Subject: take-out robots for our rental fleet

Hello,

We rent equipment to injection moulders and need a top-entry robot that lifts parts out of the mould and sets them down beside the press. We would take 150 a year. Customers run them on three shifts and sometimes crash them, and each one moves to another press several times a year. The halls are dry, so IP20 will do.

Tool and part together weigh 10 kg. They must travel 2,200 mm sideways, 1,000 mm in the mould's opening direction and 1,500 mm down, and the part must tip through 90 degrees. The full stroke down or up may take 1.2 s. The robot should return to a taught point within 0.5 mm, and must not drop its load when the power fails.

It mounts on top of the fixed platen, on two grids of 4 x 4 M16 holes at 120 mm pitch. The grids' nearest rows are 946 mm apart. Above that face the crane leaves us 2.8 m. The side guard stands 400 mm above it, and a tool 150 mm deep has to pass over the guard. While a part is carried out, nothing may stand more than 800 mm from the grids' centreline towards the moving platen, tool included. Our hoist lifts 600 kg.

Our tools fix with four M8 screws on 80 x 60 mm and need two gripper and two vacuum circuits. There is 480 V three-phase, 4 kW, and air at 6 bar. The press speaks EUROMAP 67.

We can pay 45,000 dollars each. We know you as a welding and machining shop without a foundry, whose longest milling set-up is 1.8 m.

Regards,
Fleet purchasing

## Design

## What the strokes do to the structure

Estimated masses are 19.5 kg for the lower arm with its wrist, 23.5 kg for the upper arm, 54 kg for the beam that carries them and 34 kg for the carriage. With 10 kg of payload, 141 kg moves sideways. Two cases govern:

- **Far out sideways.** The carriage stands 1,965 mm from the foot: 141 x 9.81 x 1.965 = 2.7 kN·m. The frame's own weight adds about 1 kN·m net, and braking at peak force 2 kN x 1.2 m = 2.4 kN·m: 6 kN·m in service. A crash at full speed, 184 J over 20 mm, gives 9.2 kN x 1.2 m = 11 kN·m instead of the braking, so I design the riser for 15 kN·m.
- **Far out over the mould.** Arm, head and beam give about 113 kg·m, or 1.1 kN·m, which twists the traverse beam.

## Layout: what the crane, the guard and the hoist rule out

| Question | Chosen | Rejected, and why |
|---|---|---|
| Opening direction | whole kick beam slides across the carriage; drawn back, it stands out 518 mm, or 658 mm with a 150 mm tool tipped forward | fixed cantilever: always 1,000 mm longer, so 1,518 mm against 800 |
| Down stroke | two stages of 750 mm; top at 2.47 m | one stage: its top must stand 1,510 mm above the upper guide blocks, at 2.84 m |
| Traverse beam | welded steel tube | casting: no foundry; aluminium tube of the same size: three times the sag |
| Long drives | rack and pinion | belt: its stretch varies along the stroke |
| Tipping | air cylinder | fourth servo axis: costs a motor, reducer and amplifier for two positions |
| Mounting | separate riser, bolted and dowelled | one weldment: a 570 kg lift at best, perhaps 650 kg |

At the top of its working stroke the tool face is 216 mm above the foot. A 150 mm tool over a 400 mm guard therefore needs a riser of at least 334 mm. It is 367 mm high, which leaves 33 mm. Its base reaches both bolt grids.

## A beam that is deep only where it bends

The beam is a 200 x 120 x 5 tube under a 180 x 10 plate. A 200 x 150 x 5 girder runs under the rear two thirds and raises the second moment of area from about 12 to 71 million mm⁴. With the carriage far out, calculated beam sag is 0.2 mm; without the girder it would be 1.2 mm. Carrying the girder to the free end would save only about 0.02 mm, so it stops short with a mitre.

The foot is a 200 x 200 x 5 tube. The girder's rounded corners meet its walls poorly, so two 5 mm cheeks lap both and carry the moment. Eight M16 bolts and two 12 mm dowels join foot and riser, so a moved robot goes back to the same place on its riser. The riser's own bolts have 1 mm of play all round, so on another press the points must be taught again.

Two size 25 rails stand 148 mm apart. At rest, the twist loads each block on the front rail with about (1.1 kN·m / 0.148 m + 0.7 kN) / 2 = 4.1 kN; braking the descending arm at peak force adds about 5 kN, against a 42 kN rating. The block threads are 6 mm deep and the M6 x 18 screws use 5 mm, so longer screws would bottom.

## Forces on each axis

All reducers are size 90 and advance 200 mm a turn. Forces allow 95% efficiency.

| Axis | Drive | Rated / peak | Load |
|---|---|---|---|
| Traverse | 1 kW, 7:1 | 664 / 1,992 N | 141 kg: 4.7 m/s² at rated force |
| Kick | 750 W, 10:1 | 713 / 2,139 N | 107 kg: 6.7 m/s² |
| Vertical, first stage | 2 kW, 7:1, brake | 1,331 / 2,662 N | 809 N of weight |
| Wrist | 63 mm cylinder | 38 / 43 N·m | 33 N·m, tool tipped |

**Vertical.** Two open belts, each 15 mm wide, lift the first stage side by side. A second pair, gripped by the head and by the second stage, doubles the motion. The drive therefore feels the lower weight twice: 9.81 x (23.5 + 2 x 29.5) = 809 N. The 12 N·m brake holds 12 x 7 / 0.0318 = 2,640 N. At peak the reducer gives 85 N·m, and its 6 x 28 mm key sees about 50 MPa in shear and 155 MPa of pressure in the hub, where C45 yields above 300 MPa. An outer bearing takes most of the belt pull off the reducer shaft. The reducer's own torque rating must be confirmed.

**Wrist.** The cylinder pushes a round rack past a 23-tooth shaft. A quarter turn needs 36 mm of its 40 mm stroke; the spare presses the tool plate against adjustable stops and takes up backlash. Check valves hold it without air.

**Crashes.** A runaway traverse brings ½ x 141 x 1.43² = 144 J plus 40 J of drive push to a 320 J hydraulic buffer. Every slide has one at each end. What a tool driven into the mould does to wrist and arm isn't shown, and has to be worked out before release.

## Materials and processes at 150 a year

| Pieces | Material | Process and its demand |
|---|---|---|
| Riser, beam, girder, foot | S235 | sawn tube and cut plate, welded; joint faces and rail seats machined afterwards |
| Kick beam, arm stages | 6063-T6 | sections extruded through our own dies, sawn; seats routed |
| Carriage, head, wrist housing | 6061-T6 | milled; locating bores of carriage and head plate in one set-up each |
| Pinions, pulley hub, axles | C45 | turned; pinion teeth hobbed and hardened |
| Wrist shaft and rack | 42CrMo4 | turned and toothed |
| Rack sleeve | phosphor bronze | turned |
| Buffer blocks, belt anchors | S235 | milled, zinc-plated |
| Cabinet, trays, guards | DC01, S235 | cut and folded |
| End rims | ABS | moulded; 1 degree of draft |

The beam is longer than the 1.8 m set-up, so its seats are milled in two. The top plate is butt-welded from two lengths, 1,620 and 1,580 mm, one for each set-up. The 1,623 mm kick beam fits in one.

Rails, blocks, racks, motors, reducers, toothed pulleys, belts, buffers, chains, valves and switchgear are bought.

## Leads that leave with the robot

The cabinet hangs on the beam, so wiring stays connected during a move; only supply, air, pendant and press plugs come off. Ten leads and hoses run through the main chain, five through the kick chain and two up the arm. The last is so few because the valves and their bus node ride on the second stage.

"Mould area free" comes from safety switches through an interlock relay, not through the controller.

## Building and servicing

1. Weld, machine and paint riser and beam; fit rails and traverse rack.
2. Hang and wire the cabinet.
3. Screw the carriage to the kick beam's blocks on the bench, then lower both on to the traverse blocks.
4. Fit drives, head, first stage, belts, second stage and wrist; then the chains.
5. On site, bolt down the riser, hoist the robot by two eye bolts and a lug, set its foot on the riser, drive the two dowels on into the pad and bolt it.

The drive plates have 11 mm holes for M8 screws, to set the gear mesh. Jacks tension both pairs of belts.

## Check against the brief

| Target | Verdict |
|---|---|
| 10 kg; 2,200 x 1,000 x 1,500 mm; 90° | strokes met; payload met with the wrist limit below |
| Full stroke in 1.2 s | to be tested; 0.91 s calculated at rated force, before rotor inertia |
| Within 0.5 mm | to be tested; the racks have about 0.12 mm backlash |
| No drop at power loss | arm: met, the brake holds 2,640 N against 809 N; part: missed, because the dump valve vents the air, so vacuum cups let go and grippers must hold by spring. The gripper and vacuum valves keep their position without current, but they must also draw air from ahead of the dump valve, through a second hose of 8 mm in all three chains. Still to be worked out are its way past deck and head into the valve island, and a wider main chain: eleven leads take 115 mm, and it has 110 mm inside; holding time to be tested |
| Platen grids, tool screws, air circuits, EUROMAP 67 | met: two grids of 4 x 4 holes for M16 at 120 mm pitch, nearest rows 946 mm apart; four M8 on 80 x 60 mm; two gripper and two vacuum circuits, a port each; 50-pole press socket |
| 2.8 m height | met, 2.47 m |
| Guard 400 mm | met, 433 mm under a 150 mm tool |
| 800 mm stand-out | met with the kick beam drawn back first, 658 mm, as in the demonstration cycle |
| 600 kg hoist | met in two lifts: riser 190 kg, robot 380 to 460 kg; to be weighed |
| 4 kW | would be missed with all axes running at once: motors and 24 V supply total 3.99 kW before losses. The controller therefore holds the drives to rated force while they speed up, and never lifts and traverses together, which takes off the traverse's 1 kW and leaves 2.99 kW before losses; to be tested |
| IP20 | met by design, with filtered fans: the grilles' slots are 4 mm wide, against a 12.5 mm probe |
| 45,000 dollars | not costed; material, bought parts, dies, the end rims' mould and our hours must be added up before release. Stock tube, the air wrist and a shared reducer size serve it |
| Three shifts | not shown; the life of blocks, belts, reducers and moving leads must be calculated for the customers' cycles |

Weak spots:

- A 10 kg tool centred 100 mm off its plate needs 10 x (9.81 + 7.4) x 0.192 = 33 N·m when lifted at rated force, and the tool plate about 1 N·m more. The controller therefore lifts tipped tools, and brakes them on the way down, no harder.
- If a single drive belt broke with the arm up, 809 N x 0.78 m = 630 J would reach two 320 J buffers; a break on the way down would add up to ½ x (23.5 + 4 x 29.5) x 1.43² = 145 J, which is too much for them. No thicker buffer fits between head and arm, so the arm's belts run in pairs, 15 mm wide each, on the same pulleys: one alone takes half the peak, 1,331 N, against 809 N. Should both break, the buffers have almost no margin with the arm up, which needs a drop test, and are too weak on the way down: a catch that grips the arm's rails when it falls has yet to be designed.
- People reach in under the raised arm, and a lock that holds it without brake and belts is missed. An air-released spring bolt on the head must lock the first stage at the top whenever the drives are off. Its place among the head's buffers and leads, its catch in the stage and its air supply have still to be worked out.
- The arm's first vibration mode is estimated at only about 10 Hz when down and loaded, so it will swing after a hard stop. To be tested; if it settles too slowly, the controller must brake more gently.
- Drawn back, the kick beam reaches 1.4 m behind the traverse beam's middle, and that space must stay free. The beam could strike someone working at the injection unit, so a fixed guard must close the space off. It is missed: its size and fixing have to be worked out from the injection units of the customers' presses.

The model that follows has neither the second hose with its wider chain, nor the spring bolt, nor the catch on the arm's rails, nor the fixed guard, and cannot be released without them.

design.py (build123d, millimetres) builds the pieces and their assembly, and ends with product, the parts list, where each made piece names the folder of its shop programs. Its other words: bodies: what moves as one, the first standing still; joins: how the copies of a body hold; joints: a tree, each at 0 in the pose drawn; stops: copies that meet at the end of a range; loops: pins that close a linkage; couples: gears, screws, belts and cables; cables: drawn only; order: each copy with the way it comes from, and how far; show: about six seconds of the product at work; stands: false if it is held, hung or bolted down; mounted: what a wall, door or bench holds; beside: lies by the product; edge: stands at a table's edge; carries: the load of its use; yearly: how many are made in a year; spec: the ratings, loads, sizes and flows of such a product; drives: what moves each axis; tools: tool points with their payload. Part 1 of 5:

FILE: design.py
"""X is the kick direction, y runs along the traverse beam from its free end, z is up."""
import math
from functools import cache
from itertools import product as combine
from typing import NamedTuple

from build123d import *


X, Y, Z = Vector(1, 0, 0), Vector(0, 1, 0), Vector(0, 0, 1)
ORIGIN = Vector(0, 0, 0)


def frame(origin, along=Y, up=Z):
    """A place whose own y points along and whose own z points up."""
    return Plane(origin, x_dir=along.cross(up), z_dir=up).location


def row(first, pitch, count):
    return [first + k * pitch for k in range(count)]


def pair(half, middle=0):
    return [middle - half, middle + half]


class Holes(NamedTuple):
    """The mouths of a set of holes, and the way that they face."""
    points: list
    way: Vector

    def at(self, place):
        plane = Plane(place)
        return Holes([plane.from_local_coords(p) for p in self.points], plane.from_local_coords(self.way) - plane.origin)

    def within(self, place):
        return self.at(place.inverse())

    def on(self, places):
        sets = [self.at(place) for place in places]
        return Holes([p for s in sets for p in s.points], sets[0].way)

    def raised(self, height):
        return Holes([p + self.way * height for p in self.points], self.way)

    def behind(self, thickness):
        return Holes(self.raised(-thickness).points, -self.way)

    def level(self, z):
        """The same pattern, opening upward at a height."""
        return Holes([Vector(p.X, p.Y, z) for p in self.points], Z)

    @property
    def places(self):
        return [Plane(p, z_dir=self.way).location for p in self.points]


def holes(x, y, z, way=Z):
    """Every combination of the given coordinates, each a number or a list."""
    return Holes([Vector(*p) for p in combine(*(v if isinstance(v, list) else [v] for v in (x, y, z)))], way)


def square(circle, z=0, way=Z):
    """Four holes on a bolt circle, toward the corners."""
    return holes(pair(circle / math.sqrt(8)), pair(circle / math.sqrt(8)), z, way)


# Threads and screws: ISO 261, ISO 273, ISO 4762, ISO 7380, ISO 10642. Screws and studs outside the cabinet are set with thread locker
PITCH = {3: 0.5, 4: 0.7, 5: 0.8, 6: 1, 8: 1.25, 10: 1.5, 12: 1, 16: 2, 20: 1.5, 22: 1}
TAP_DRILL = {3: 2.5, 4: 3.3, 5: 4.2, 6: 5, 8: 6.8, 10: 8.5, 12: 11, 16: 14, 20: 18.5}
CLEARANCE = {3: 3.4, 4: 4.5, 5: 5.5, 6: 6.6, 8: 9, 10: 11, 16: 18}
COUNTERBORE = {5: (10, 5.4), 6: (11, 7), 8: (15, 9), 10: (18, 11)}
CAP_HEAD = {3: (5.5, 2.5), 4: (7, 3), 5: (8.5, 4), 6: (10, 5), 8: (13, 6), 10: (16, 8), 16: (24, 14)}
BUTTON_HEAD = {4: (7.6, 2.2, 2.5), 5: (9.5, 2.75, 3), 6: (10.5, 3.3, 4)}
SUNK_HEAD = {4: (8.96, 2.5), 6: (13.44, 4)}
WASHER = {6: (6.4, 12, 1.6), 8: (8.4, 16, 1.6), 16: (17, 30, 3)}
LOCK_WASHER = {4: (4.3, 7, 0.5), 5: (5.3, 9, 0.6), 6: (6.4, 10, 0.7)}  # ribbed and dished, under screws that clamp less than their diameter
NUT = {5: (8, 4.7), 8: (13, 4), 12: (18, 6), 16: (24, 14.8)}
CLINCH_HOLE = {3: 4.2, 6: 8.75}
LEAD_IN, SLIP, PRESS = 0.5, 0.02, 0.02
JOURNAL_FIT = 0.01  # a bearing's ground seat, k5
RELIEF = {10: (7.8, 2.5), 16: (13, 4)}  # DIN 76: the neck behind a thread, and its length

TRAVERSE_STROKE, KICK_STROKE, STAGE_STROKE, WRIST_TURN = 2200, 1000, 750, 90
PAYLOAD = 10
# Past each end of its stroke a slide trips its limit switch, and then meets its buffer
OVERRUN, TRAVERSE_BACK = 10, 245
TRAVERSE_OUT, KICK_TRAVEL, STAGE_TRAVEL = TRAVERSE_STROKE + 2 * OVERRUN - TRAVERSE_BACK, KICK_STROKE + 2 * OVERRUN, STAGE_STROKE + 2 * OVERRUN


# Profile rails and ball blocks. On each axis a datum rail lies against a milled shoulder, and its blocks against two pins or a second shoulder
class Guide(NamedTuple):
    rail: tuple  # width, height
    screw: int
    bores: tuple  # the rail's hole, its counterbore, and the screw's seat over the rail's foot
    block: tuple  # width, length, height over the rail's foot
    body: int
    skirt: float
    pattern: tuple
    thread: int

    @property
    def block_holes(self):
        return holes(pair(self.pattern[0] / 2), pair(self.pattern[1] / 2), self.block[2])

    def pin(self, side):
        """Where a pin stands against a block's reference edge."""
        return holes(side * (self.block[0] + DATUM_PIN[0]) / 2, 0, self.block[2], -Z)


LIGHT = Guide((20, 17.5), 5, (6, 9.5, 9), (44, 78, 30), 50, 4.6, (32, 36), 6)  # HGR20, HGH20CA
HEAVY = Guide((23, 22), 6, (7, 11, 13), (48, 104.6, 36), 78, 5.5, (35, 50), 6)  # HGR25, HGL25HA
GUIDE_H, BLOCK_HOLES = LIGHT.block[2], LIGHT.block_holes
GUIDE_PLAY = 0.05
RAIL_PITCH, TRAVERSE_RAIL, KICK_RAIL, ARM_RAIL, TELESCOPE_RAIL = 60, 2860, 1420, 1240, 1180
SHOULDER_H = 2  # how deep the seats are milled into the aluminium sections
DATUM_PIN, DOWEL_GRIP = (6, 16), 8  # ISO 2338 m6, pressed so deep into reamed holes


def rail_holes(length):
    return holes(0, row(20, RAIL_PITCH, (length - 40) // RAIL_PITCH + 1), 0)


# Helical rack and pinion, module 2, 200 mm a turn
MODULE, PINION_TEETH, PRESSURE, BACKLASH = 2, 30, 20, 0.12
FEED = 200
RACK_PITCH = FEED / PINION_TEETH
HELIX = math.degrees(math.acos(math.pi * MODULE / RACK_PITCH))
PITCH_R = FEED / math.tau


class Rack(NamedTuple):
    """Its pitch line lies on x = 0."""
    side: int
    length: int
    mesh: int  # the pinion's middle over its foot

    @property
    def back(self):
        return self.side - MODULE

    @property
    def seat(self):
        return self.side - 6.5

    @property
    def holes(self):
        count = self.length // 125 + 1
        return holes(8 - self.back, row((self.length - 125 * (count - 1)) / 2, 125, count), 0)


TRAVERSE_RACK, KICK_RACK = Rack(24, 2400, 17), Rack(20, 1160, 13)
RACK_HOLE = 7  # ISO 273 coarse, for M6


# Servo drives. A drive's origin is the reducer's flange
class Servo(NamedTuple):
    watts: int
    torque: float
    ratio: int
    flange: int
    pilot: int
    circle: int
    screw: int
    length: int
    brake: int = 0
    overload: int = 3  # peak over rated torque, as the amplifier is set


SERVOS = {"Traverse": Servo(1000, 3.18, 7, 80, 70, 90, 5, 105), "Kick": Servo(750, 2.39, 10, 80, 70, 90, 5, 92),
          "Vertical": Servo(2000, 6.37, 7, 100, 95, 115, 8, 160, 34, 2)}
MOTOR_SHAFT, MOTOR_FLANGE_T, ENCODER_L = 19, 8, 20
REDUCER_L, REDUCER_PILOT, REDUCER_SHAFT, RING_GEAR = 105, 80, 20, 54
REDUCER_HOLES = square(100, 0, -Z)
CLAMP_SCREW = holes(15, 6, 91, Y)
SHOULDER, HUB_START, HUB_END, SHAFT_END = 12, 22, 55, 54.5
KEY, KEY_DEPTH, KEYWAY_TOP, KEY_L, KEY_Z = 6, 3.5, 12.8, 28, -39
END_WASHER_D, END_WASHER_T, RECESS_D = 28, 4.5, 29
HUB_D, PINION_START, PINION_END = 40, 40, 62
DRIVE_PLATE = (150, 96, 12)
DRIVE_PLATE_HOLES = holes(pair(62), [-12, 32], 0)
MESH_HOLE = 11  # oversize for M8, so that the mesh can be set

# Buffer: a hydraulic shock absorber M20 x 1.5, screwed home on its collar in a steel block. It meets a steel striker; both are dowelled
BUFFER_THREAD, BUFFER_STUD, BUFFER_COLLAR, BUFFER_CAP, BUFFER_STROKE = 20, 62, (25, 10), (17, 8), 20
BUFFER_FLATS, BUFFER_ROD = 22, 6
BUFFER_L = BUFFER_COLLAR[1] + BUFFER_STROKE + BUFFER_CAP[1]
DOG_FLANGE, DOG_BOSS, DOG_H, DOG_AXIS = (62, 48, 11.5), 28, 28, 15
DOG_MIDDLE = -BUFFER_L - DOG_FLANGE[1] / 2  # a stop's origin lies under the face of the buffer's cap
DOG_HOLES, DOG_DOWELS, DOG_DOWEL = holes(pair(21.5), pair(17, DOG_MIDDLE), 0), holes(pair(19), DOG_MIDDLE, 0), (8, 18)
DOG_DOWEL_HOLE = 8.1  # the dowels are tight in the base; the block slips over both, and bears on them in a crash
STRIKER = (22, 56, DOG_H)
STRIKER_HOLES, STRIKER_DOWELS, STRIKER_DOWEL = holes(0, pair(16.5), 0), holes(0, 0, 0), (10, 20)
LUG_X, LUG_W, LUG_L, LUG_H, LUG_FLAT, LUG_HEEL = -15, 28, 92, 58, 57, 14

# Riser. It travels loose; on site its base goes on the platen and the beam's foot on its pad. Base, pad and foot are faced after welding
RISER_AT, RISER_H = Pos(-425, 1862, 0), 367
RISER_BASE = (445, 1735, 22)
PLATEN_PITCH = 120
PLATEN_HOLES = holes(row(-180, PLATEN_PITCH, 4), [s * y for s in (-1, 1) for y in row(473, PLATEN_PITCH, 4)], RISER_BASE[2])
PAD, PAD_ROWS, PAD_DOWEL = (220, 340, 18), pair(135), (12, 32)
PAD_HOLES, PAD_DOWELS = holes([-72, -30, 30, 72], PAD_ROWS, PAD[2]), holes(0, PAD_ROWS, PAD[2])  # eight M16 and two dowels
COLUMN = (180, 300, 6)
COLUMN_H, COLUMN_X = RISER_H - RISER_BASE[2] - PAD[2], 47
COLUMN_AT = RISER_AT * Pos(COLUMN_X, 0, RISER_BASE[2])
GUSSET_T, GUSSET_H, GUSSET_TIP, END_GUSSET, SIDE_GUSSET = 15, COLUMN_H - 10, 10, 300, 160
END_GUSSET_X, SIDE_GUSSET_Y = pair(70), [-130, 0, 130]

# Traverse beam: a tube under a top plate in which the seats are cut, a deeper girder under its rear two thirds, and a foot
BEAM, TOP_PLATE = (200, 120, 5), (180, 10)
BEAM_L, BEAM_START, RAIL_Z, SEAT_DEPTH = 3200, 28, 564, 3
BEAM_END, BEAM_TOP = BEAM_START + BEAM_L, RAIL_Z + SEAT_DEPTH
BEAM_Z = BEAM_TOP - TOP_PLATE[1] - BEAM[1] / 2
BEAM_AT = Pos(0, BEAM_START, BEAM_Z)
TOP_JOINT = 1648  # the top plate is butt-welded from two lengths, one for each set-up of the router
TOP_PLATES = {"Front": (BEAM_START, TOP_JOINT), "Rear": (TOP_JOINT, BEAM_END)}
GIRDER = (200, 150, 5)
GIRDER_START, GIRDER_MITRE = 1025, 45
GIRDER_Z = BEAM_Z - (BEAM[1] + GIRDER[1]) / 2
GIRDER_AT = Pos(0, GIRDER_START, GIRDER_Z)
GIRDER_HOLES = holes(-GIRDER[0] / 2, row(1165, 166, 9), 418, -X)
NOSE = (198, 205, 5)
ARM_Y = 2445
FOOT = (200, 200, 5)  # its walls stand under the girder's webs
FOOT_AT = Pos(0, ARM_Y, 0)  # on the press's centre line, which the tool passes by 235
FOOT_H = GIRDER_Z - GIRDER[1] / 2 - PAD[2]
FOOT_CHEEK_T, FOOT_CHEEK = 5, [(-150, PAD[2]), (150, PAD[2]), (515, 150), (515, 390), (-345, 390), (-345, 290)]  # two plates lap column and girder, and carry the moment
FOOT_SIDE = -FOOT[0] / 2 - FOOT_CHEEK_T
FOOT_BOLT, FOOT_BOLTS = (16, 35), holes(row(-620, 45, 8), BEAM_END + 60, 0)  # they travel loose, and stand behind the cabinet
FOOT_CHEEKS = [FOOT_AT * Pos(x, 0, 0) for x in (FOOT_SIDE, FOOT[0] / 2)]
FLANGE_T, RIM, RIM_WIDTH, RIM_LEDGE, END_PLATE_T = 6, (206, 130, 22), 9, 11, 3
RIM_WALL, RIM_R, RIM_FILLET, RIM_WINDOW, RIM_BOSS, RIM_HOLE, DRAFT = 2.2, 15, 0.6, (136, 86), 11.5, 7, 1
CAP_HOLES = holes(pair(82), pair(45), 0)
CAP_PLACES = [frame((0, BEAM_START, BEAM_Z), Z, -Y), frame((0, BEAM_END, BEAM_Z), Z, Y)]
TRAVERSE_RAIL_X, TRAVERSE_RAIL_Y, TRAVERSE_DRIVE_X, RACK_START = pair(74), (100, 220), -8, 95
TRAVERSE_RAILS = [Pos(x, y, RAIL_Z) for x, y in zip(TRAVERSE_RAIL_X, TRAVERSE_RAIL_Y)]
TRAVERSE_RACK_AT = frame((TRAVERSE_DRIVE_X + PITCH_R, RACK_START + TRAVERSE_RACK.length, RAIL_Z), -Y)
RAIL_SHOULDER, RACK_SHOULDER, SEAT_R = TRAVERSE_RAIL_X[1] - HEAVY.rail[0] / 2, TRAVERSE_DRIVE_X + PITCH_R + TRAVERSE_RACK.back, 10
# Each seat as its extent in x and in y; the rails' seats run out at the plate's edges
BEAM_SEATS = [((-BEAM[0] / 2, -RAIL_SHOULDER), (BEAM_START - 2 * SEAT_R, BEAM_END + 2 * SEAT_R)),
              ((RACK_SHOULDER - TRAVERSE_RACK.side - 4, RACK_SHOULDER), (RACK_START - 2 * SEAT_R, RACK_START + TRAVERSE_RACK.length + 2 * SEAT_R)),
              ((RAIL_SHOULDER, BEAM[0] / 2), (TRAVERSE_RAIL_Y[1] - 2 * SEAT_R, TRAVERSE_RAIL_Y[1] + TRAVERSE_RAIL + 2 * SEAT_R))]
SPARE_HOLES = Holes([*holes(-40, row(125, 25, 3), BEAM_TOP).points, Vector(36, 61, BEAM_TOP)], Z)
# The robot is hoisted by three points round its centre of gravity: an eye bolt at each end of the beam, and a lug on the cabinet's carrier
EYE_THREAD, EYE_HOLES = 16, Holes([Vector(56, BEAM_START + 27, BEAM_TOP), *holes([56, -30], BEAM_END - 50, BEAM_TOP).points], Z)  # the front bolt is parked in the third
LIFT_LUG, LIFT_HOLE, LIFT_LUG_X = (36, 45, 12), 26, -200
EYE = (35, 6, 63, 35, 27)  # DIN 580: the collar and its height, the ring outside and inside, the shank
TOP_HOLES = [(rail_holes(TRAVERSE_RAIL).on(TRAVERSE_RAILS), HEAVY.screw), (TRAVERSE_RACK.holes.at(TRAVERSE_RACK_AT), 6), (SPARE_HOLES, 6), (EYE_HOLES, EYE_THREAD)]  # tapped through plate and tube

# Carriage
CARRIAGE_X, CARRIAGE_Y, CARRIAGE_T, CARRIAGE_BEVEL = (-290, 130), (2140, 2665), 20, 130
CARRIAGE_Z = RAIL_Z + HEAVY.block[2]
DECK_Z = CARRIAGE_Z + CARRIAGE_T
KICK_Y = 2500
CARRIAGE_AT = Pos(0, KICK_Y, CARRIAGE_Z)
TRAVERSE_BLOCKS = [Pos(x, y, RAIL_Z) for x in TRAVERSE_RAIL_X for y in (2335, 2610)]
TRAVERSE_PINS = HEAVY.pin(-1).on(TRAVERSE_BLOCKS[:2])
TRAVERSE_DRIVE_Y, PINION_HOLE = 2195, 78
TRAVERSE_DRIVE = Pos(TRAVERSE_DRIVE_X, TRAVERSE_DRIVE_Y, DECK_Z + DRIVE_PLATE[2])
LUGS = [frame((LUG_X, CARRIAGE_Y[0] - TRAVERSE_OUT, BEAM_TOP), Y), frame((LUG_X, CARRIAGE_Y[1] + TRAVERSE_BACK, BEAM_TOP), -Y)]
LUG_AXIS = CARRIAGE_Z + CARRIAGE_T / 2 - BEAM_TOP  # the buffers meet the middle of the carriage's edge
CABLE_SLOTS = [(-222, 2408, 112, 44), (-176, 2590, 40, 36)]

# Kick beam: an aluminium section with four screw ports and a ledge for the rack
KICK_W, KICK_H, KICK_WALL, KICK_FLOOR, KICK_R, KICK_PORT = 100, 140, 6, 12, 8, 22
KICK_REAR, KICK_FRONT, KICK_TIP, KICK_SLOPE = -1403, 220, 55, 45
KICK_SEAT = DECK_Z + GUIDE_H
KICK_Z = KICK_SEAT - SHOULDER_H
KICK_TOP = KICK_Z + KICK_H
KICK_AT = Pos(KICK_FRONT, KICK_Y, KICK_Z)
LEDGE_W, LEDGE_T, LEDGE_TOP = 15, 12, 24
KICK_RAIL_Y = pair(28, KICK_Y)
SEAT_ROOM = 1  # beside a rail that is lined up by its blocks
KICK_CHANNEL = (KICK_RAIL_Y[0] - LIGHT.rail[0] / 2 - SEAT_ROOM - KICK_Y, KICK_RAIL_Y[1] + LIGHT.rail[0] / 2 - KICK_Y)
KICK_RAILS = [frame((-1275, y, KICK_SEAT), X, -Z) for y in KICK_RAIL_Y]
KICK_BLOCKS = [frame((x, y, KICK_SEAT), X, -Z) for y in KICK_RAIL_Y for x in (-180, 75)]
KICK_PINS = LIGHT.pin(1).on(KICK_BLOCKS[2:])
KICK_RACK_Y, KICK_DRIVE_X = KICK_Y + KICK_W / 2 + KICK_RACK.back, 52
KICK_RACK_AT = frame((KICK_DRIVE_X + 9.5 * RACK_PITCH, KICK_RACK_Y, KICK_Z + LEDGE_TOP), -X)
KICK_RAIL_HOLES, KICK_RACK_HOLES = rail_holes(KICK_RAIL).on(KICK_RAILS).within(KICK_AT), KICK_RACK.holes.at(KICK_RACK_AT).within(KICK_AT)
POST = (25, 70, 104)
POST_HOLES = holes(0, pair(22), 0)
KICK_DRIVE = Pos(KICK_DRIVE_X, KICK_RACK_Y + PITCH_R, DECK_Z + POST[2] + DRIVE_PLATE[2])
DRIVE_POSTS = [Pos(x, KICK_RACK_Y + PITCH_R + 10, DECK_Z) for x in pair(62, KICK_DRIVE_X)]
PINION_GUARD, PINION_GUARD_HOLES = (149, 96, 1.5), holes(0, POST[1] / 2, pair(15, POST[2] / 2), Y)
PINION_GUARD_AT = frame((KICK_DRIVE_X, DRIVE_POSTS[0].position.Y + POST[1] / 2, DECK_Z + POST[2] / 2), Z, Y)
PORT_Y, PORT_Z = pair(38, KICK_Y), pair(58, KICK_Z + KICK_H / 2)
HEAD_BOLTS = holes(KICK_FRONT, PORT_Y, PORT_Z, X)
COVER_HOLES = holes(KICK_REAR, PORT_Y, PORT_Z[0], -X)
COVER_T = 2
KICK_WINDOW, KICK_WINDOWS = (100, 48, 8), holes([-830, 110], KICK_Y, KICK_TOP)  # the cables run inside the beam
CHEEK_REAR, CHEEK_T, CHEEK_Y = 156, 12, KICK_Y - KICK_W / 2
DECK_STRIKER = frame((-251, KICK_Y, DECK_Z), X)
CHEEK_STRIKER = frame((CHEEK_REAR + 4 + STRIKER[1] / 2, CHEEK_Y - CHEEK_T, DECK_Z + DOG_AXIS), X, -Y)
KICK_HOME_DOG = frame((CHEEK_STRIKER.position.X - STRIKER[1] / 2, CHEEK_Y - DOG_FLANGE[0] / 2 - 1, DECK_Z), X)
KICK_REAR_DOG = frame((DECK_STRIKER.position.X - STRIKER[1] / 2 - KICK_TRAVEL, KICK_Y, KICK_SEAT), X, -Z)

# Head and telescopic arm
HEAD_T, HEAD_Y, HEAD_Z = 20, (2356, 2585), (550, 965)
HEAD_FACE = KICK_FRONT + HEAD_T
HEAD_AT = Pos(KICK_FRONT, ARM_Y, HEAD_Z[0])
CHEEK_AT = Pos(KICK_FRONT, CHEEK_Y, HEAD_Z[0])
CHEEK_SIDE_HOLES = holes([170, 202], CHEEK_Y, [690, 750], -Y)
CHEEK_END_HOLES = holes(KICK_FRONT, CHEEK_Y - CHEEK_T / 2, [575, 720], X)
STAGE_1, STAGE_1_WALLS, STAGE_1_Z = (70, 130, 1380), (11, 8), 555
ARM_SEAT = HEAD_FACE + GUIDE_H
STAGE_1_X = ARM_SEAT - SHOULDER_H + STAGE_1[0] / 2
BLOCK_SEAT = STAGE_1_X + STAGE_1[0] / 2 - SHOULDER_H
STAGE_1_NEAR, STAGE_1_FAR = pair(STAGE_1[1] / 2, ARM_Y)
STAGE_1_AT = Pos(STAGE_1_X, ARM_Y, STAGE_1_Z)
STAGE_2, STAGE_2_WALLS, STAGE_2_Z, STAGE_R = (50, 80, 1350), (10, 7), 500, 3
TELESCOPE_SEAT = BLOCK_SEAT + GUIDE_H
STAGE_2_X = TELESCOPE_SEAT - SHOULDER_H + STAGE_2[0] / 2
STAGE_2_FRONT = STAGE_2_X + STAGE_2[0] / 2
STAGE_2_NEAR, STAGE_2_FAR = pair(STAGE_2[1] / 2, ARM_Y)
STAGE_2_AT = Pos(STAGE_2_X, ARM_Y, STAGE_2_Z)
ARM_RAIL_Y, TELESCOPE_STOP_Y = pair(35, ARM_Y), ARM_Y - 26
ARM_CHANNEL = (ARM_RAIL_Y[0] - LIGHT.rail[0] / 2 - ARM_Y, ARM_RAIL_Y[1] + LIGHT.rail[0] / 2 + SEAT_ROOM - ARM_Y)
BLOCK_CHANNEL = (TELESCOPE_STOP_Y - DOG_FLANGE[0] / 2 - SEAT_ROOM - ARM_Y, LIGHT.block[0] / 2)
TELESCOPE_CHANNEL = (-STAGE_2[1] / 2 - SEAT_ROOM, LIGHT.rail[0] / 2)
ARM_RAILS = [frame((ARM_SEAT, y, 558), Z, -X) for y in ARM_RAIL_Y]
ARM_BLOCKS = [frame((ARM_SEAT, y, z), Z, -X) for y in ARM_RAIL_Y for z in (620, 920)]
ARM_PINS = LIGHT.pin(1).on(ARM_BLOCKS[:2])
# The second stage carries its rail, which stiffens it, and runs in two blocks at the foot of the first
TELESCOPE_RAIL_AT = frame((TELESCOPE_SEAT, ARM_Y, 590), Z, -X)
TELESCOPE_BLOCKS = [frame((TELESCOPE_SEAT, ARM_Y, z), Z, -X) for z in (660, 880)]
ARM_STOP_Z, TELESCOPE_STOP_Z = (642, 902), 1022
ARM_DOGS = [frame((HEAD_FACE, ARM_Y, z), way, X) for z, way in zip(ARM_STOP_Z, (-Z, Z))]
ARM_STRIKERS = [frame((ARM_SEAT, ARM_Y, z), Z, -X) for z in (ARM_STOP_Z[0] - STRIKER[1] / 2, ARM_STOP_Z[1] + STAGE_TRAVEL + STRIKER[1] / 2)]
TELESCOPE_STRIKER = frame((TELESCOPE_SEAT, TELESCOPE_STOP_Y, TELESCOPE_STOP_Z + STAGE_TRAVEL + STRIKER[1] / 2), Z, -X)
TELESCOPE_DOGS = [frame((BLOCK_SEAT, TELESCOPE_STOP_Y, z), way, X) for z, way in ((TELESCOPE_STOP_Z, Z), (TELESCOPE_STOP_Z + STAGE_TRAVEL + STRIKER[1], -Z))]
HOSE_GROMMET = (22, 26, 32)
HOSE_IN, HOSE_OUT = holes(STAGE_2_X, STAGE_2_FAR, 1080, Y), holes(TELESCOPE_SEAT, ARM_Y - 10, 562, -X)

# Toothed belts, HTD 8M x 15, in pairs; each pair is drawn as one belt
BELT_W, BELT_PITCH, BELT_BACK, BELT_TOOTH, TOOTH_R = 30, 8, 2.2, 3.4, 2.4
PULLEY_TEETH, PULLEY_R, GAP_D, GAP_MOUTH = 25, 31.15, 5.2, 6.2
RETURN_TEETH, LOOP_R, RETURN_RIM = 24, 29.87, 66
RETURN_FEED = RETURN_TEETH * BELT_PITCH
PULLEY_START, PULLEY_END, JOURNAL_START, JOURNAL_D = 65, 99, 103, 35
PULLEY_HUB, PULLEY_BORE, PULLEY_PRESS = 44, 40, 0.05
IDLER = (100, 106)  # the belt's steel cords are bent backwards over no less
ROLLER_W, ROLLER_FLANGE, ROLLER_WEB, ROLLER_BEARING = 36, 2, 35, "6203"
BEARINGS = {"6203": (17, 24.4, 40, 12), "6205": (25, 33.6, 52, 15), "6907": (35, 42, 55, 10)}
AXLE_D, _, ROLLER_SEAT, ROLLER_DEPTH = BEARINGS[ROLLER_BEARING]
AXLE_HEX, AXLE_SHOULDER, AXLE_THREAD, AXLE_CAP_T, AXLE_PILOT, NIP = 30, 23, 16, 3, 8.5, 0.5
IDLER_JOURNAL, RETURN_JOURNAL = ROLLER_W + AXLE_CAP_T + AXLE_PILOT - NIP, ROLLER_W - NIP
IDLER_SPIGOT, IDLER_STUD, RETURN_STUD = HEAD_T - 1, 22, 14.5  # the idlers' axles are piloted in holes that are bored with the reducer's seat
SPACER_BORE, SPACER_L = AXLE_D + 0.5, ROLLER_W - 2 * ROLLER_DEPTH
GRIP = (58, 48, 10)
GRIP_HOLES = holes(pair(23), pair(12), GRIP[2])
GROOVE_W, GROOVE_L, GROOVE_DEPTH, BELT_COVER_T, BELT_SQUEEZE = 5, 36, 3.6, 6, 0.2
ANCHOR_TAIL, ADJUST, JACK_GAP, JACK_AXIS = 42, 8, 14, 5
ANCHOR_HOLES, ANCHOR_DOWEL = holes(pair(16), -45, 0), holes(0, -32, 0)  # the lower anchor carries the arm and is dowelled; the upper one is drawn tight by its jack
JACK = (32, 16, 12)
JACK_HOLES = holes(pair(10), JACK[1] / 2, 0)
BELT_X, DRIVE_Z, DRIVE_BELT_L = 302, 858, 146 * BELT_PITCH
BELT_Y = STAGE_1_NEAR - GRIP[2]
IDLER_Y, PULLEY_Y = BELT_Y - BELT_BACK - IDLER[0] / 2, 2298
IDLER_OFFSET = PULLEY_R + BELT_BACK + IDLER[0] / 2
IDLER_HOLES = holes(HEAD_FACE, IDLER_Y, pair(IDLER_OFFSET, DRIVE_Z), X)
IDLER_COLLAR, RETURN_COLLAR = BELT_X - ROLLER_W / 2 - HEAD_FACE, 7
VERTICAL_DRIVE = frame((KICK_FRONT, PULLEY_Y, DRIVE_Z), -Y, -X)
DRIVE_BELT_Z = 652
ANCHORS = [frame((BELT_X, STAGE_1_NEAR, DRIVE_BELT_Z + GRIP[1] / 2), Z, -Y), frame((BELT_X, STAGE_1_NEAR, DRIVE_BELT_Z + DRIVE_BELT_L - GRIP[1] / 2), -Z, -Y)]
EAR, EAR_FRONT, EAR_BEVEL = 2 * (HEAD_Z[1] - DRIVE_Z), PULLEY_Y - 51, 45
OUTER, OUTER_FLOAT = (206, 76, 14), 1  # the outer ring floats in its seat
OUTER_AT = frame((KICK_FRONT + JOURNAL_START, PULLEY_Y, DRIVE_Z), Y, X)
GUARD, GUARD_REACH, GUARD_TONGUE, GUARD_LIP = (156, 56, 1.5), 68, 44, 15
GUARD_HOLES = holes(pair(14), -OUTER[1] / 2, OUTER[2] / 2, -Y)
RETURN_Z, RETURN_PLATE = (615, 1735), (58, 116, 15)
RETURN_PLATE_HOLES = holes(pair(18), pair(44), 0)
RETURN_PLATES = [frame((STAGE_1_X, STAGE_1_FAR, z), -Z, Y) for z in RETURN_Z]
LOOP_Y = STAGE_1_FAR + RETURN_PLATE[2] + RETURN_COLLAR + ROLLER_W / 2
HEAD_GRIP = frame((STAGE_1_X - LOOP_R + GRIP[2], LOOP_Y, RETURN_Z[0] + 13 * BELT_PITCH), Z, -X)
TOW_Z = RETURN_Z[0] + 123 * BELT_PITCH
TOW_GRIP = frame((STAGE_1_X + LOOP_R - GRIP[2], LOOP_Y, TOW_Z), Z, X)
BELT_POST_H = STAGE_1_X - LOOP_R - BELT_BACK - HEAD_FACE
TOW_FACE, TOW_LEG, TOW_FOOT, TOW_L = STAGE_1_X + LOOP_R + BELT_BACK, 20, 14, 74
TOW_AT = Pos(TOW_FACE, STAGE_2_FAR, TOW_Z)
TOW_HOLES = holes(pair(9, STAGE_2_X), STAGE_2_FAR, pair(13, TOW_Z), Y)
JACKS = [ANCHORS[1] * Pos(0, -GRIP[1] / 2 - ANCHOR_TAIL - JACK_GAP - JACK[1], 0), RETURN_PLATES[1] * Pos(0, -RETURN_PLATE[1] / 2 - JACK_GAP - JACK[1], 0)]

# Wrist: a compact cylinder pushes a round rack past a toothed shaft. The piston has stroke to spare, and presses the tool plate on a stop screw at each end
CYLINDER, CYLINDER_BORE, CYLINDER_STROKE, CYLINDER_FLOOR, CYLINDER_PILOT = (77, 77, 90), 63, 40, 12, 3
ROD_D, ROD_FLATS, ROD_OUT, PISTON_T = 20, 17, 8, 14
TIE_HOLES = holes(pair(30), pair(30), 0)
ADAPTER_T, SPIGOT_H, SPIGOT_PLAY = 20, 40, 0.8  # the spigot is screwed against one wall of the tube, and clears the other three
SPIGOT_HOLES = holes(pair(7, STAGE_2_X), STAGE_2_NEAR, pair(9, STAGE_2_Z + SPIGOT_H / 2), -Y)
CYLINDER_Z = STAGE_2_Z - ADAPTER_T - CYLINDER[2]
CYLINDER_AT = Pos(STAGE_2_X, ARM_Y, CYLINDER_Z)
WRIST_TEETH, WRIST_FACE, WRIST_OFFSET = 23, 24, 30
WRIST_R = MODULE * WRIST_TEETH / 2
WRIST_STROKE = WRIST_R * math.radians(WRIST_TURN)
SPARE_STROKE = (CYLINDER_STROKE - WRIST_STROKE) / 2
ROD_END = SPARE_STROKE - CYLINDER_STROKE - ROD_OUT
HOUSING_X, HOUSING_Z, HOUSING_CORNER = (-36, 68), (-56, 62), 20
WRIST_PIVOT = Vector(STAGE_2_X - WRIST_OFFSET, ARM_Y, CYLINDER_Z - HOUSING_Z[1])
WRIST_AT = Pos(WRIST_PIVOT)
WRIST_RACK_D, WRIST_RACK_L, WRIST_RACK_GAPS, WRIST_STUD = 25, 64, 10, 14
WRIST_RACK_PLAY = 0.1  # the sleeve's bore closes a little when it is pressed in
WRIST_RACK_TOP, TOMMY_D, TOMMY_HOLE = HOUSING_Z[1] + ROD_END, 5, holes(0, WRIST_RACK_D / 2, -8, Y)
SLEEVE_D, SLEEVE_L, SLEEVE_FLOOR, SLEEVE_PRESS, SLEEVE_WINDOW = 30, 100, 3, 0.05, (-4, 21)  # a bronze cup guides the rack and keeps its grease off the mouldings
WRIST_BEARING_Y, LID_D, LID_T, LID_CIRCLE, LID_RECESS, LID_BORE = 17, 70, 5, 60, 46, 25
FLAP_Y, FLAP_T, FLAP_REACH, FLAP_R, FLAP_FOOT, WRIST_KEY_L = 45, 20, 80, 22, 64, 18
STOP_SCREW, STOP_HEAD = (8, 30), (13, 5.3)
SLEEVE_AT = WRIST_AT * Pos(WRIST_OFFSET, 0, 0)
STOP_HOLES = [holes(-26, 0, HOUSING_Z[0], -Z), holes(HOUSING_X[1], 19, 45, X)]
TOOL_PLATE = (120, 2 * (FLAP_Y + FLAP_T), 12)
TOOL_HOLES = holes(pair(40), pair(30), 0, -Z)  # four M8 for the tool
FLAP_HOLES = holes(pair(20), pair(FLAP_Y + FLAP_T / 2), 0, -Z)
TOOL_AT = WRIST_AT * Pos(0, 0, -FLAP_REACH - TOOL_PLATE[2])
COUPLER, COUPLER_HOLES = (64, 22, 26), holes(pair(26), 0, 0)
COUPLER_AT = WRIST_AT * frame((HOUSING_X[0], 0, 34), Z, -X)
ISLAND, ISLAND_HOLES = (44, 170, 42), holes(0, pair(103), 0)
ISLAND_AT = frame((STAGE_2_X, STAGE_2_FAR, 1250), Z, Y)


# Energy chains
class Link(NamedTuple):
    pitch: int
    width: int
    height: int
    side: int
    tail: int
    screws: tuple
    rows: tuple

    @property
    def stand(self):
        """The pins' height over a bracket's seat."""
        return self.height / 2 + 2

    def end_holes(self, sense):
        return holes(list(self.screws), [sense * r for r in self.rows], -self.stand)


WIDE_LINK, NARROW_LINK = Link(64, 130, 50, 10, 74, (-50, 50), (40, 62)), Link(60, 80, 38, 7, 62, (-24, 24), (50,))
LINK_BEND, LINK_PLAY, CHAIN_END_T, CLAMP_T = 33, 0.2, 3, 6  # the links' stops allow no backward bend


class Chain(NamedTuple):
    """From its first pin it runs `before` links along, bends across in `bent` links, and comes back `after` links."""
    name: str
    link: Link
    start: Vector
    along: Vector
    across: Vector
    span: float
    before: int
    bent: int
    after: int

    def headings(self, rolled=0):
        low, high = 15, LINK_BEND
        for _ in range(40):
            step = (low + high) / 2
            bend = [90 + step * (k - (self.bent - 1) / 2) for k in range(self.bent)]
            wide = self.link.pitch * sum(math.sin(math.radians(h)) for h in bend) > self.span
            low, high = (step, high) if wide else (low, step)
        return [0] * (self.before + rolled) + bend + [180] * (self.after - rolled)

    def bends(self, rolled=0):
        headings = self.headings(rolled)
        return [b - a for a, b in zip([0] + headings, headings)]

    @property
    def axis(self):
        return self.along.cross(self.across)

    @property
    def places(self):
        places, pin = [], self.start
        for heading in self.headings():
            along = self.along.rotate(Axis(ORIGIN, self.axis), heading)
            places.append(frame(pin, along, self.axis.cross(along)))
            pin += along * self.link.pitch
        return places

    @property
    def end(self):
        return self.start + self.along * (self.before - self.after) * self.link.pitch + self.across * self.span

    @property
    def clamps(self):
        """Where the cables are gripped, at the tail of each bracket."""
        return [Plane(pin - self.along * self.link.tail, x_dir=self.axis, z_dir=self.along).location for pin in (self.start, self.end)]


# Chain trays and the brackets that carry the chains' ends
CHAIN_X, TRAY_Z, TRAY_T, TRAY_L, TRAY_H, TRAY_EDGES, TRAY_BEVEL = -222, 290, 2, 700, 44, (22, 72), 60
TRAY_SLOT, TRAY_Y, HANGER_SPAN = (32, 8, 610), (470, 1270), 520
TRAY_STRIPS = [Pos(CHAIN_X, y, TRAY_Z) * Rot(0, 0, turn) for y in TRAY_Y for turn in (0, 180)]
TRAY_STUD_X = 44
TRAY_STUDS = holes(TRAY_STUD_X, pair(HANGER_SPAN / 2), TRAY_T)  # their heads lie flush under the chain
HANGER_W, HANGER_T, HANGER_R, HANGER_H, HANGER_L = 25, 8, 10, 250, 190
HANGERS = [Pos(-BEAM[0] / 2, y, TRAY_Z - HANGER_T) for middle in TRAY_Y for y in pair(HANGER_SPAN / 2, middle)]
HANGER_HOLES = holes(0, 0, [HANGER_H - 14, HANGER_H - 50], -X)
MAIN_CHAIN = Chain("main chain", WIDE_LINK, Vector(CHAIN_X, TRAY_Y[1] + TRAY_L / 2 - WIDE_LINK.tail, TRAY_Z + TRAY_T + WIDE_LINK.stand), -Y, Z, 242, 8, 5, 19)
MAIN_CHAIN_ENDS = [frame(MAIN_CHAIN.start, -Y), frame(MAIN_CHAIN.end, Y)]
TROUGH_T, TROUGH_W, TROUGH_Y, TROUGH_FLARE = 3, 140, (2279, 2520), 40
TROUGH_AT = Pos(CARRIAGE_X[0], TROUGH_Y[0], MAIN_CHAIN.end.Z - WIDE_LINK.stand - TROUGH_T)
TROUGH_HOLES = holes(CARRIAGE_X[0], [2270, 2350, 2455, 2520], CARRIAGE_Z + CARRIAGE_T / 2, -X)
GUIDE, GUIDE_T, GUIDE_BEVEL, GUIDE_END = (90, 375, 38), 2, 28, 15
GUIDE_HOLES = holes(0, [130, 340], 0)
GUIDE_END_HOLES = holes(list(NARROW_LINK.screws), GUIDE_END, 0)
KICK_SPAN = 224
KICK_CHAIN = Chain("kick chain", NARROW_LINK, Vector(-390, KICK_Y, KICK_TOP + GUIDE_T + NARROW_LINK.stand + KICK_SPAN), -X, -Z, KICK_SPAN, 12, 5, 2)
KICK_CHAIN_ENDS = [frame(KICK_CHAIN.start, -X), frame(KICK_CHAIN.end, X)]
KICK_GUIDE = frame((KICK_CHAIN.end.X + NARROW_LINK.rows[0] + GUIDE_END, KICK_Y, KICK_TOP), -X)
MAST_T, MAST_LEAN, MAST_W, MAST_WEB, MAST_REACH = 4, 14, 52, 46, 222
MAST_FOOT, MAST_FOOT_AT = (76, 64, 10), Pos(-232, 2346, DECK_Z)
MAST_AT = Pos(-252, 2320, DECK_Z + MAST_FOOT[2])
MAST_HEAD = [(-10, 320), (30, 345), (30, 405), (-3, 432), (-68, 432)]
MAST_HOLES = holes([-2, 24], 12, 0)
SHELF = (60, 180, 5)
SHELF_Z = KICK_CHAIN.start.Z - NARROW_LINK.stand - SHELF[2]
SHELF_AT = Pos(-354, KICK_Y - 46, SHELF_Z)
CHAIN_POST, BRACKET_T, BRACKET_R = (15, 80, 160), 5, 8
ARM_CHAIN_X = KICK_FRONT - CHAIN_POST[0] - NARROW_LINK.stand
ARM_CHAIN = Chain("arm chain", NARROW_LINK, Vector(ARM_CHAIN_X, KICK_Y, 1020), Z, X, STAGE_2_FRONT + BRACKET_T + GUIDE_T + NARROW_LINK.stand - ARM_CHAIN_X, 16, 6, 6)
ARM_CHAIN_ENDS = [frame(ARM_CHAIN.start, Z, -X), frame(ARM_CHAIN.end, -Z, X)]
CHAIN_POST_AT = Pos(KICK_FRONT, KICK_Y, 830)
CHAIN_POST_HOLES = holes(KICK_FRONT, pair(14, KICK_Y + 18), [850, 944], -X)
ARM_GUIDE = frame((STAGE_2_FRONT + BRACKET_T, KICK_Y, ARM_CHAIN.end.Z - NARROW_LINK.rows[0] - GUIDE_END), Z, X)
BRACKET_Z, BRACKET_STEP, BRACKET_LIP = (1425, 1915), 125, 50
BRACKET_AT = Pos(STAGE_2_FRONT, STAGE_2_NEAR, BRACKET_Z[0])
BRACKET_HOLES = holes(STAGE_2_FRONT, ARM_Y - 8, [1445, 1610, 1765], X)


def abreast(diameters, gap):
    """Cables side by side, each as (distance from their middle, diameter)."""
    width = sum(diameters) + gap * (len(diameters) - 1)
    return [(width / 2 - sum(diameters[:k]) - gap * k - d / 2, d) for k, d in enumerate(diameters)]


# What each chain carries
LEADS = {"air": 10, "vertical power": 14, "vertical encoder": 7, "arm up": 5, "bus": 7, "zone": 5, "traverse power": 10, "traverse encoder": 7, "kick encoder": 7, "kick power": 10}
CHAIN_LOADS = {load: dict(zip(names, abreast([LEADS[name] for name in names], gap))) for load, names, gap in (
    ("Main", list(LEADS), 2.5), ("Kick", ["air", "bus", "arm up", "vertical encoder", "vertical power"], 3), ("Arm", ["air", "bus"], 7))}

# The loom runs from the cabinet along the girder's lower edge, in a conduit that is slit, so that a lead goes in and out with its plugs on
CONDUIT, CLIP_T, CLIP_W, CLIP_TAB = (42.5, 36, 850), 1.5, 16, 32
CLIP_GAP = 0.8  # a clip's two tabs stand so far apart when its band grips
CONDUIT_AT = frame((FOOT_SIDE - CLIP_T - CONDUIT[0] / 2, 2800, 285), Z, -Y)
FOOT_EARTH = frame((FOOT_SIDE, 2720, 100), Z, -X)  # a strap earths the beam
CLIPS, CLIP_HOLE = [CONDUIT_AT * Pos(0, 0, z) for z in row(60, 300, 3)], holes(CONDUIT[0] / 2, CLIP_TAB, 0, -X)
REGULATOR_AT, REGULATOR_HOLES = frame((FOOT_SIDE, 2920, 160), Z, -X), holes(pair(26), 62, 0)
DUMP_VALVE, DUMP_VALVE_HOLES, DUMP_VALVE_AT = (44, 56, 54), holes(pair(17), pair(20), 0), frame((FOOT_SIDE, 2805, 178), Z, -X)

# Inductive switches M12 x 1, their flags and their bus nodes
SENSOR_L, SENSOR_GAP, TRIP = 70, 2, OVERRUN / 2
FLAG_W, FLAG_H, FLAG_REACH, FLAG_T = 30, 49, 22, 3
FLAG_HOLES = holes(pair(8), 0, 0)
LIMIT_Y, KICK_LIMIT_X, FLAG_Z, KICK_FLAG_Z, FLAG_LEAD = 2180, -130, 517, KICK_Z + 8, FLAG_W / 2 - TRIP
TRAVERSE_FLAGS = [frame((BEAM[0] / 2, y, FLAG_Z), Z, X) for y in (LIMIT_Y - TRAVERSE_OUT - FLAG_LEAD, LIMIT_Y + TRAVERSE_BACK + FLAG_LEAD)]
KICK_FLAGS = [frame((x, CHEEK_Y, KICK_FLAG_Z + FLAG_H), -Z, -Y) for x in (KICK_LIMIT_X + FLAG_LEAD, KICK_LIMIT_X - KICK_TRAVEL - FLAG_LEAD)]
ZONE_Y, ZONE_W, ZONE_HOLES = 2260, 900, holes(row(-420, 280, 4), 0, 0)  # the cam lies under its switch while the tool is over the mould
ZONE_CAM = frame((-BEAM[0] / 2, ZONE_Y, FLAG_Z), Z, -X)
TRAVERSE_SWITCH, ZONE_SWITCH = (holes(s * (BEAM[0] / 2 + 13), y, DECK_Z) for s, y in ((1, LIMIT_Y), (-1, ZONE_Y)))
KICK_SWITCH = holes(KICK_LIMIT_X, CHEEK_Y - 14, DECK_Z)
ANCHOR_TOP, ANCHOR_BACK = DRIVE_BELT_Z + GRIP[1], BELT_X - GRIP[0] / 2
UP_SWITCH, ARM_UP_SWITCH = (holes(KICK_FRONT, STAGE_1_NEAR - 9, ANCHOR_TOP - lead, -X) for lead in (TRIP, 45))  # both look at the lower belt anchor, which is steel for their sake
DOWN_SWITCH = holes(KICK_FRONT, ARM_Y, ARM_STOP_Z[1] + TRIP, -X)  # looks at the upper striker
HUB, HUB_HOLES = (44, 84, 22), holes(0, pair(35), 0)
DECK_HUB, HEAD_HUB = frame((-137, 2340, DECK_Z)), frame((KICK_FRONT, 2409, 712), Z, -X)

# Cabinet. Its own z points out of the door, its own y up, from the middle of its back
CABINET, SKIN_T, LIP, FLOOR_T, SKIRT = (490, 926, 266), 1.5, 35, 4, 55
CABINET_AT = frame((-510, 3110, 555), Z, -Y)
DOOR_GAP, DOOR_FLANGE, GASKET, GASKET_LOOP, DOOR_SHOULDER = 2, 15, (12, 3), (448, 904), 11
DOOR_Z = CABINET[2] + DOOR_GAP
DOOR_HOLES = holes(pair(232), [-415, 0, 415], CABINET[2])
# The door hangs by its top flange on two studs in the roof until its screws are in, and has two flush grips
DOOR_HOOD, DOOR_LIFT, HANG_HOLE = 28, 10, 8
HANG_STUDS = holes(pair(180), CABINET[1] / 2, CABINET[2] - 14, Y)
DOOR_GRIP, DOOR_GRIPS = (100, 34, 18), [Pos(x, 145, DOOR_Z + SKIN_T) for x in pair(130)]
DOOR_STUD = frame((170, -385, DOOR_Z + SKIN_T), Y, -Z)  # earths the door
CARRIER, CARRIER_L = (60, 60, 6), 630
CARRIERS = [frame((-BEAM[0] / 2, CABINET_AT.position.Y + CARRIER[0] / 2, z), Z, -X) for z in (345, 512)]
LIFT_LUG_AT = frame((LIFT_LUG_X, CARRIERS[1].position.Y, CARRIERS[1].position.Z + CARRIER[1] / 2), Z, X)
CARRIER_HOLES = holes(CARRIER[0] / 2, 0, row(215, 195, 3), X)
GRILLE, GRILLE_T, FAN_HOLE, FAN_T = 126, 10, 112, 38
FAN_HOLES = holes(pair(52.5), pair(52.5), 0)
DOOR_FANS = [Pos(x, -284, DOOR_Z + SKIN_T) for x in pair(66, 14)]
SIDE_VENT = frame((-CABINET[0] / 2, 350, 148), Y, -X)
ISOLATOR_AT, STOP_AT, SWITCH_HOLE = frame((CABINET[0] / 2, 250, 150), Y, X), frame((CABINET[0] / 2, 370, 150), Y, X), 22.5
ENTRY, ENTRY_HOLES = (58, 146, 12), holes(0, pair(66), 0)  # its frame is split, and plugs pass the window behind it
ENTRY_LEADS = {"vertical power": 14, "traverse power": 10, "kick power": 10, "pressure switch": 4, "dump valve": 4, "vertical encoder": 7, "traverse encoder": 7, "kick encoder": 7, "bus": 7, "arm up": 5}
ENTRY_LANES = dict(zip(ENTRY_LEADS, holes(pair(11), row(44, -22, 5), 0).points))
ENTRY_AT, GLAND_AT, GLAND_HOLE = frame((CABINET[0] / 2, -215, 205), Y, X), frame((CABINET[0] / 2, -55, 225), Y, X), 12.5
FLOOR_AT, ROOF_AT = frame((0, -CABINET[1] / 2, 0), -Z, Y), frame((0, CABINET[1] / 2, 0), -Z, -Y)


class Socket(NamedTuple):
    size: tuple
    pattern: tuple
    window: tuple
    pins: tuple  # along, across, diameter
    at: int

    @property
    def holes(self):
        return holes(pair(self.pattern[0] / 2), pair(self.pattern[1] / 2), 0)

    @property
    def place(self):
        return frame((self.at, -200, -FLOOR_T), Y, -Z)


SOCKETS = {"Supply plug": Socket((94, 44, 42), (82, 32), (66, 34), (2, 2, 3), 150), "Pendant socket": Socket((94, 44, 42), (82, 32), (66, 34), (6, 3, 1.6), 40),
           "Press socket": Socket((102, 57, 42), (92, 42), (74, 48), (10, 5, 1.6), -150)}  # EUROMAP 67: 50 poles in a size 32 A housing
TRANSFORMER, TRANSFORMER_HOLES = (216, 110, 190), holes(pair(120), pair(40), 0)
TRANSFORMER_AT = Pos(-60, -85, 0)
EARTH_HOLE, EYELET_T, BARREL = holes(170, -110, 0), 0.8, holes(11, 0, 9)
EARTH_LUGS = [Pos(EARTH_HOLE.points[0] + Z * k * EYELET_T) * Rot(0, 0, 90 * k + 180) for k in (1, 2, 3, 4)]
STRAP_LUG = frame(EARTH_HOLE.points[0] - Z * FLOOR_T, Y, -Z)

# Back panel and what it carries
PANEL, STANDOFF_H = (400, 650, 5), 16
PANEL_AT = Pos(0, 95, STANDOFF_H + PANEL[2])
PANEL_HOLES = holes(pair(170), pair(310), 0)
SCREWED_UNITS = {"Arm amplifier": ((84, 170, 160), [(-130, -170)]), "Amplifier": ((66, 170, 150), [(-40, -170), (40, -170)]),
                 "Braking resistor": ((24, 170, 60), [(105, -170)]), "Line filter": ((44, 170, 90), [(160, -170)]), "Controller": ((150, 130, 60), [(-100, 215)])}
TAB, TAB_T = 16, 2
DIN_RAIL, DIN_Y = (380, 35, 7.5), 30  # IEC 60715 top-hat rail

DIN_HOLES = holes([-170, 0, 170], DIN_Y, 0)
CLIPPED_UNITS = {"Terminal block": ((72, 56, 48), -150), "Safety relay": ((45, 100, 115), -85), "Interlock relay": ((23, 100, 115), -45), "Power supply": ((62, 124, 120), 8),
                 "Contactor": ((45, 78, 90), 75), "Breaker": ((54, 86, 76), 135)}
BOARD, BOARD_POST = (200, 130, 1.6), 12
BOARD_AT = Pos(85, 215, BOARD_POST - PANEL[2])
BOARD_HOLES = holes([-95, 0, 95], pair(60), 0)
BOARD_PLUGS = {"J1": (-78, -55), "J2": (62, -55), "J3": (-52, -55), "J4": (-56, 55), "J5": (45, 55), "J6": (-8, -45)}


# Features. Each works on the part that is being built
def slab(x, y, z, mode=Mode.ADD):
    with Locations((min(x), min(y), min(z))):
        Box(abs(x[1] - x[0]), abs(y[1] - y[0]), abs(z[1] - z[0]), align=Align.MIN, mode=mode)


def block(size, radius=0, z=0):
    """Stands centred on the given height, with its upright corners rounded."""
    with BuildSketch(Plane.XY.offset(z)) as outline:
        RectangleRounded(size[0], size[1], radius) if radius else Rectangle(size[0], size[1])
    extrude(outline.sketch, size[2], dir=Z)


def prism(points, way, length, mode=Mode.ADD):
    extrude(Face(Wire.make_polygon(points)), length, dir=way, mode=mode)


def boss(spots, d, height):
    with Locations(*spots.places):
        Cylinder(d / 2, height, align=(Align.CENTER, Align.CENTER, Align.MIN))


def drill(spots, d, depth):
    with Locations(*spots.places):
        Cylinder(d / 2, depth, align=(Align.CENTER, Align.CENTER, Align.MAX), mode=Mode.SUBTRACT)


def tap(spots, d, depth):
    """A blind thread, with its core drilled three pitches further."""
    drill(spots, d, depth)
    drill(spots, TAP_DRILL[d], depth + 3 * PITCH[d])


def counterbore(spots, d, through):
    drill(spots, CLEARANCE[d], through)
    drill(spots, *COUNTERBORE[d])


def countersink(spots, d, mouth):
    with Locations(*spots.places):
        Cone(d / 2, mouth / 2, (mouth - d) / 2, align=(Align.CENTER, Align.CENTER, Align.MAX), mode=Mode.SUBTRACT)


def seat(spots, d, depth):
    """A bored seat with its lead-in."""
    drill(spots, d, depth)
    countersink(spots, d, d + 2 * LEAD_IN)


def recess(x, y, radius, depth):
    """A milled seat under z = 0, by its extent in x and in y."""
    with BuildSketch(Plane.XY.shift_origin((sum(x) / 2, sum(y) / 2, 0))) as outline:
        RectangleRounded(x[1] - x[0], y[1] - y[0], radius)
    extrude(outline.sketch, depth, dir=-Z, mode=Mode.SUBTRACT)


def slots(spots, width, length, depth, rotation=90):
    with BuildSketch(*[Plane.XY.offset(p.Z).shift_origin(p) for p in spots.points]) as outline:
        SlotOverall(length, width, rotation=rotation)
    extrude(outline.sketch, depth, dir=-Z, mode=Mode.SUBTRACT)


def turned(profile, mode=Mode.ADD):
    """Revolves (diameter, z) points about z."""
    revolve(Face(Wire.make_polygon([(d / 2, 0, z) for d, z in profile])), Axis.Z, mode=mode)


def hollow_section(size, length, plane=Plane.XY, way=Z):
    """Cold-formed tube: the corners' outer radius is twice the wall."""
    width, height, wall = size
    with BuildSketch(plane) as section:
        RectangleRounded(width, height, 2 * wall)
        RectangleRounded(width - 2 * wall, height - 2 * wall, wall, mode=Mode.SUBTRACT)
    extrude(section.sketch, length, dir=way)


def flange(start, end, out, up, t, outline, radius=None):
    """Folds a sheet's edge, given on the outside of the bend, through 90 degrees. outline: the flange's height, or (along, height) corners."""
    start, end, outer = Vector(start), Vector(end), (radius or t) + t
    along, length = (end - start).normalized(), (end - start).length
    with BuildSketch(Plane(start + up * outer, x_dir=out, z_dir=up.cross(out))) as bend:
        Circle(outer)
        Circle(outer - t, mode=Mode.SUBTRACT)
        Rectangle(outer, outer, align=Align.MIN, mode=Mode.INTERSECT)
    extrude(bend.sketch, length, dir=along)
    corners = outline if isinstance(outline, list) else [(0, outline), (length, outline)]
    prism([start + along * s + up * h + out * outer for s, h in [(0, outer), *corners, (length, outer)]], -out, t)


def bevelled(length, height, foot, bevel):
    return [(0, foot), (bevel, height), (length - bevel, height), (length, foot)]


def keyway(z):
    """DIN 6885 keyway for a 6 mm key in a 20 mm bore."""
    slab((0, KEYWAY_TOP), pair(KEY / 2), z, Mode.SUBTRACT)


def key_seat(z, length):
    with BuildSketch(Plane.YZ.offset(REDUCER_SHAFT / 2 - KEY_DEPTH)) as outline:
        with Locations((0, z)):
            SlotOverall(length, KEY, rotation=90)
    extrude(outline.sketch, KEY, dir=X, mode=Mode.SUBTRACT)


def pulley_face(radius, teeth, start):
    with BuildSketch() as face:
        Circle(radius)
        with PolarLocations(radius - BELT_TOOTH + TOOTH_R, teeth, start):
            Circle(GAP_D / 2, mode=Mode.SUBTRACT)
            Polygon((-0.8, -2.4), (1, -GAP_MOUTH / 2), (1, GAP_MOUTH / 2), (-0.8, 2.4), align=None, mode=Mode.SUBTRACT)
    return face.sketch


def gear_face(teeth, helix=0):
    """Involute teeth in the transverse section, one of them centred on +x."""
    slant = math.cos(math.radians(helix))
    radius, pressure = MODULE * teeth / 2 / slant, math.atan(math.tan(math.radians(PRESSURE)) / slant)
    base, root, tip = radius * math.cos(pressure), radius - 1.25 * MODULE, radius + MODULE
    involute = lambda a: math.tan(a) - a
    half = lambda r: math.pi / 2 / teeth - BACKLASH / 2 / radius + involute(pressure) - involute(math.acos(min(base / r, 1)))
    polar = lambda r, a: Vector(r * math.cos(a), r * math.sin(a))
    radii, edges = [base + (tip - base) * f for f in (0, 0.1, 0.3, 0.6, 1)], []
    foot = half(base) + 0.15 / root
    for middle in row(0, math.tau / teeth, teeth):
        rise, fall = ([polar(r, middle + s * half(r)) for r in radii[::-s]] for s in (-1, 1))
        gap = middle + math.pi / teeth
        edges += [Edge.make_line(polar(root, middle - foot), rise[0]), Edge.make_spline(rise), Edge.make_three_point_arc(rise[-1], polar(tip, middle), fall[0]),
                  Edge.make_spline(fall), Edge.make_line(fall[-1], polar(root, middle + foot)),
                  Edge.make_three_point_arc(polar(root, middle + foot), polar(root, gap), polar(root, 2 * gap - middle - foot))]
    return Face(Wire(edges))


def rack_gaps(centres, helix=0):
    """The outline of a row of tooth gaps as (height over the pitch line, along)."""
    slant = math.cos(math.radians(helix))
    half = lambda h: (math.pi * MODULE / 4 + h * math.tan(math.radians(PRESSURE))) / slant
    top, root = MODULE + 0.1, -1.25 * MODULE
    teeth = [(h, c + s * half(h)) for c in centres for h, s in ((top, -1), (root, -1), (root, 1), (top, 1))]
    return [(2 * MODULE, teeth[0][1]), *teeth, (2 * MODULE, teeth[-1][1])]


# Riser
@cache
def make_riser_base():
    with BuildPart() as part:
        block(RISER_BASE, 3)
        drill(PLATEN_HOLES, CLEARANCE[16], RISER_BASE[2])
        drill(holes(COLUMN_X, 0, RISER_BASE[2]), CLEARANCE[16], RISER_BASE[2])  # vents the column
    return part.part


@cache
def make_riser_column():
    with BuildPart() as part:
        hollow_section(COLUMN, COLUMN_H)
    return part.part


@cache
def make_riser_pad():
    with BuildPart() as part:
        block(PAD, 10)
        drill(PAD_HOLES, FOOT_BOLT[0], PAD[2])
        drill(PAD_DOWELS, PAD_DOWEL[0], PAD[2])
    return part.part


def gusset(reach):
    with BuildPart() as part:
        with BuildSketch(Plane.XY.offset(-GUSSET_T / 2)):
            Polygon((0, 0), (reach, 0), (reach, GUSSET_TIP), (GUSSET_TIP, GUSSET_H), (0, GUSSET_H), align=None)
        extrude(amount=GUSSET_T)
    return part.part


@cache
def make_end_gusset():
    return gusset(END_GUSSET)


@cache
def make_side_gusset():
    return gusset(SIDE_GUSSET)


# Traverse beam
@cache
def make_beam():
    top, wall = BEAM_Z + BEAM[1] / 2, BEAM[2]
    with BuildPart() as part:
        hollow_section(BEAM, BEAM_L, Plane.XZ, Y)
        for spots, d in (*[(spots.level(top), d) for spots, d in TOP_HOLES], (HANGER_HOLES.on(HANGERS), 6), (FLAG_HOLES.on(TRAVERSE_FLAGS), 5), (ZONE_HOLES.at(ZONE_CAM), 5)):
            drill(spots.within(BEAM_AT), d, wall + 1)
    return part.part


def top_plate(start, end):
    width, t = TOP_PLATE
    with BuildPart() as part:
        slab(pair(width / 2), (0, end - start), (-t, 0))
        for x, (first, last) in BEAM_SEATS:
            recess(x, (first - start, last - start), SEAT_R, SEAT_DEPTH)
        for spots, d in TOP_HOLES:
            drill(spots.level(0).within(Pos(0, start, 0)), d, t)
    return part.part
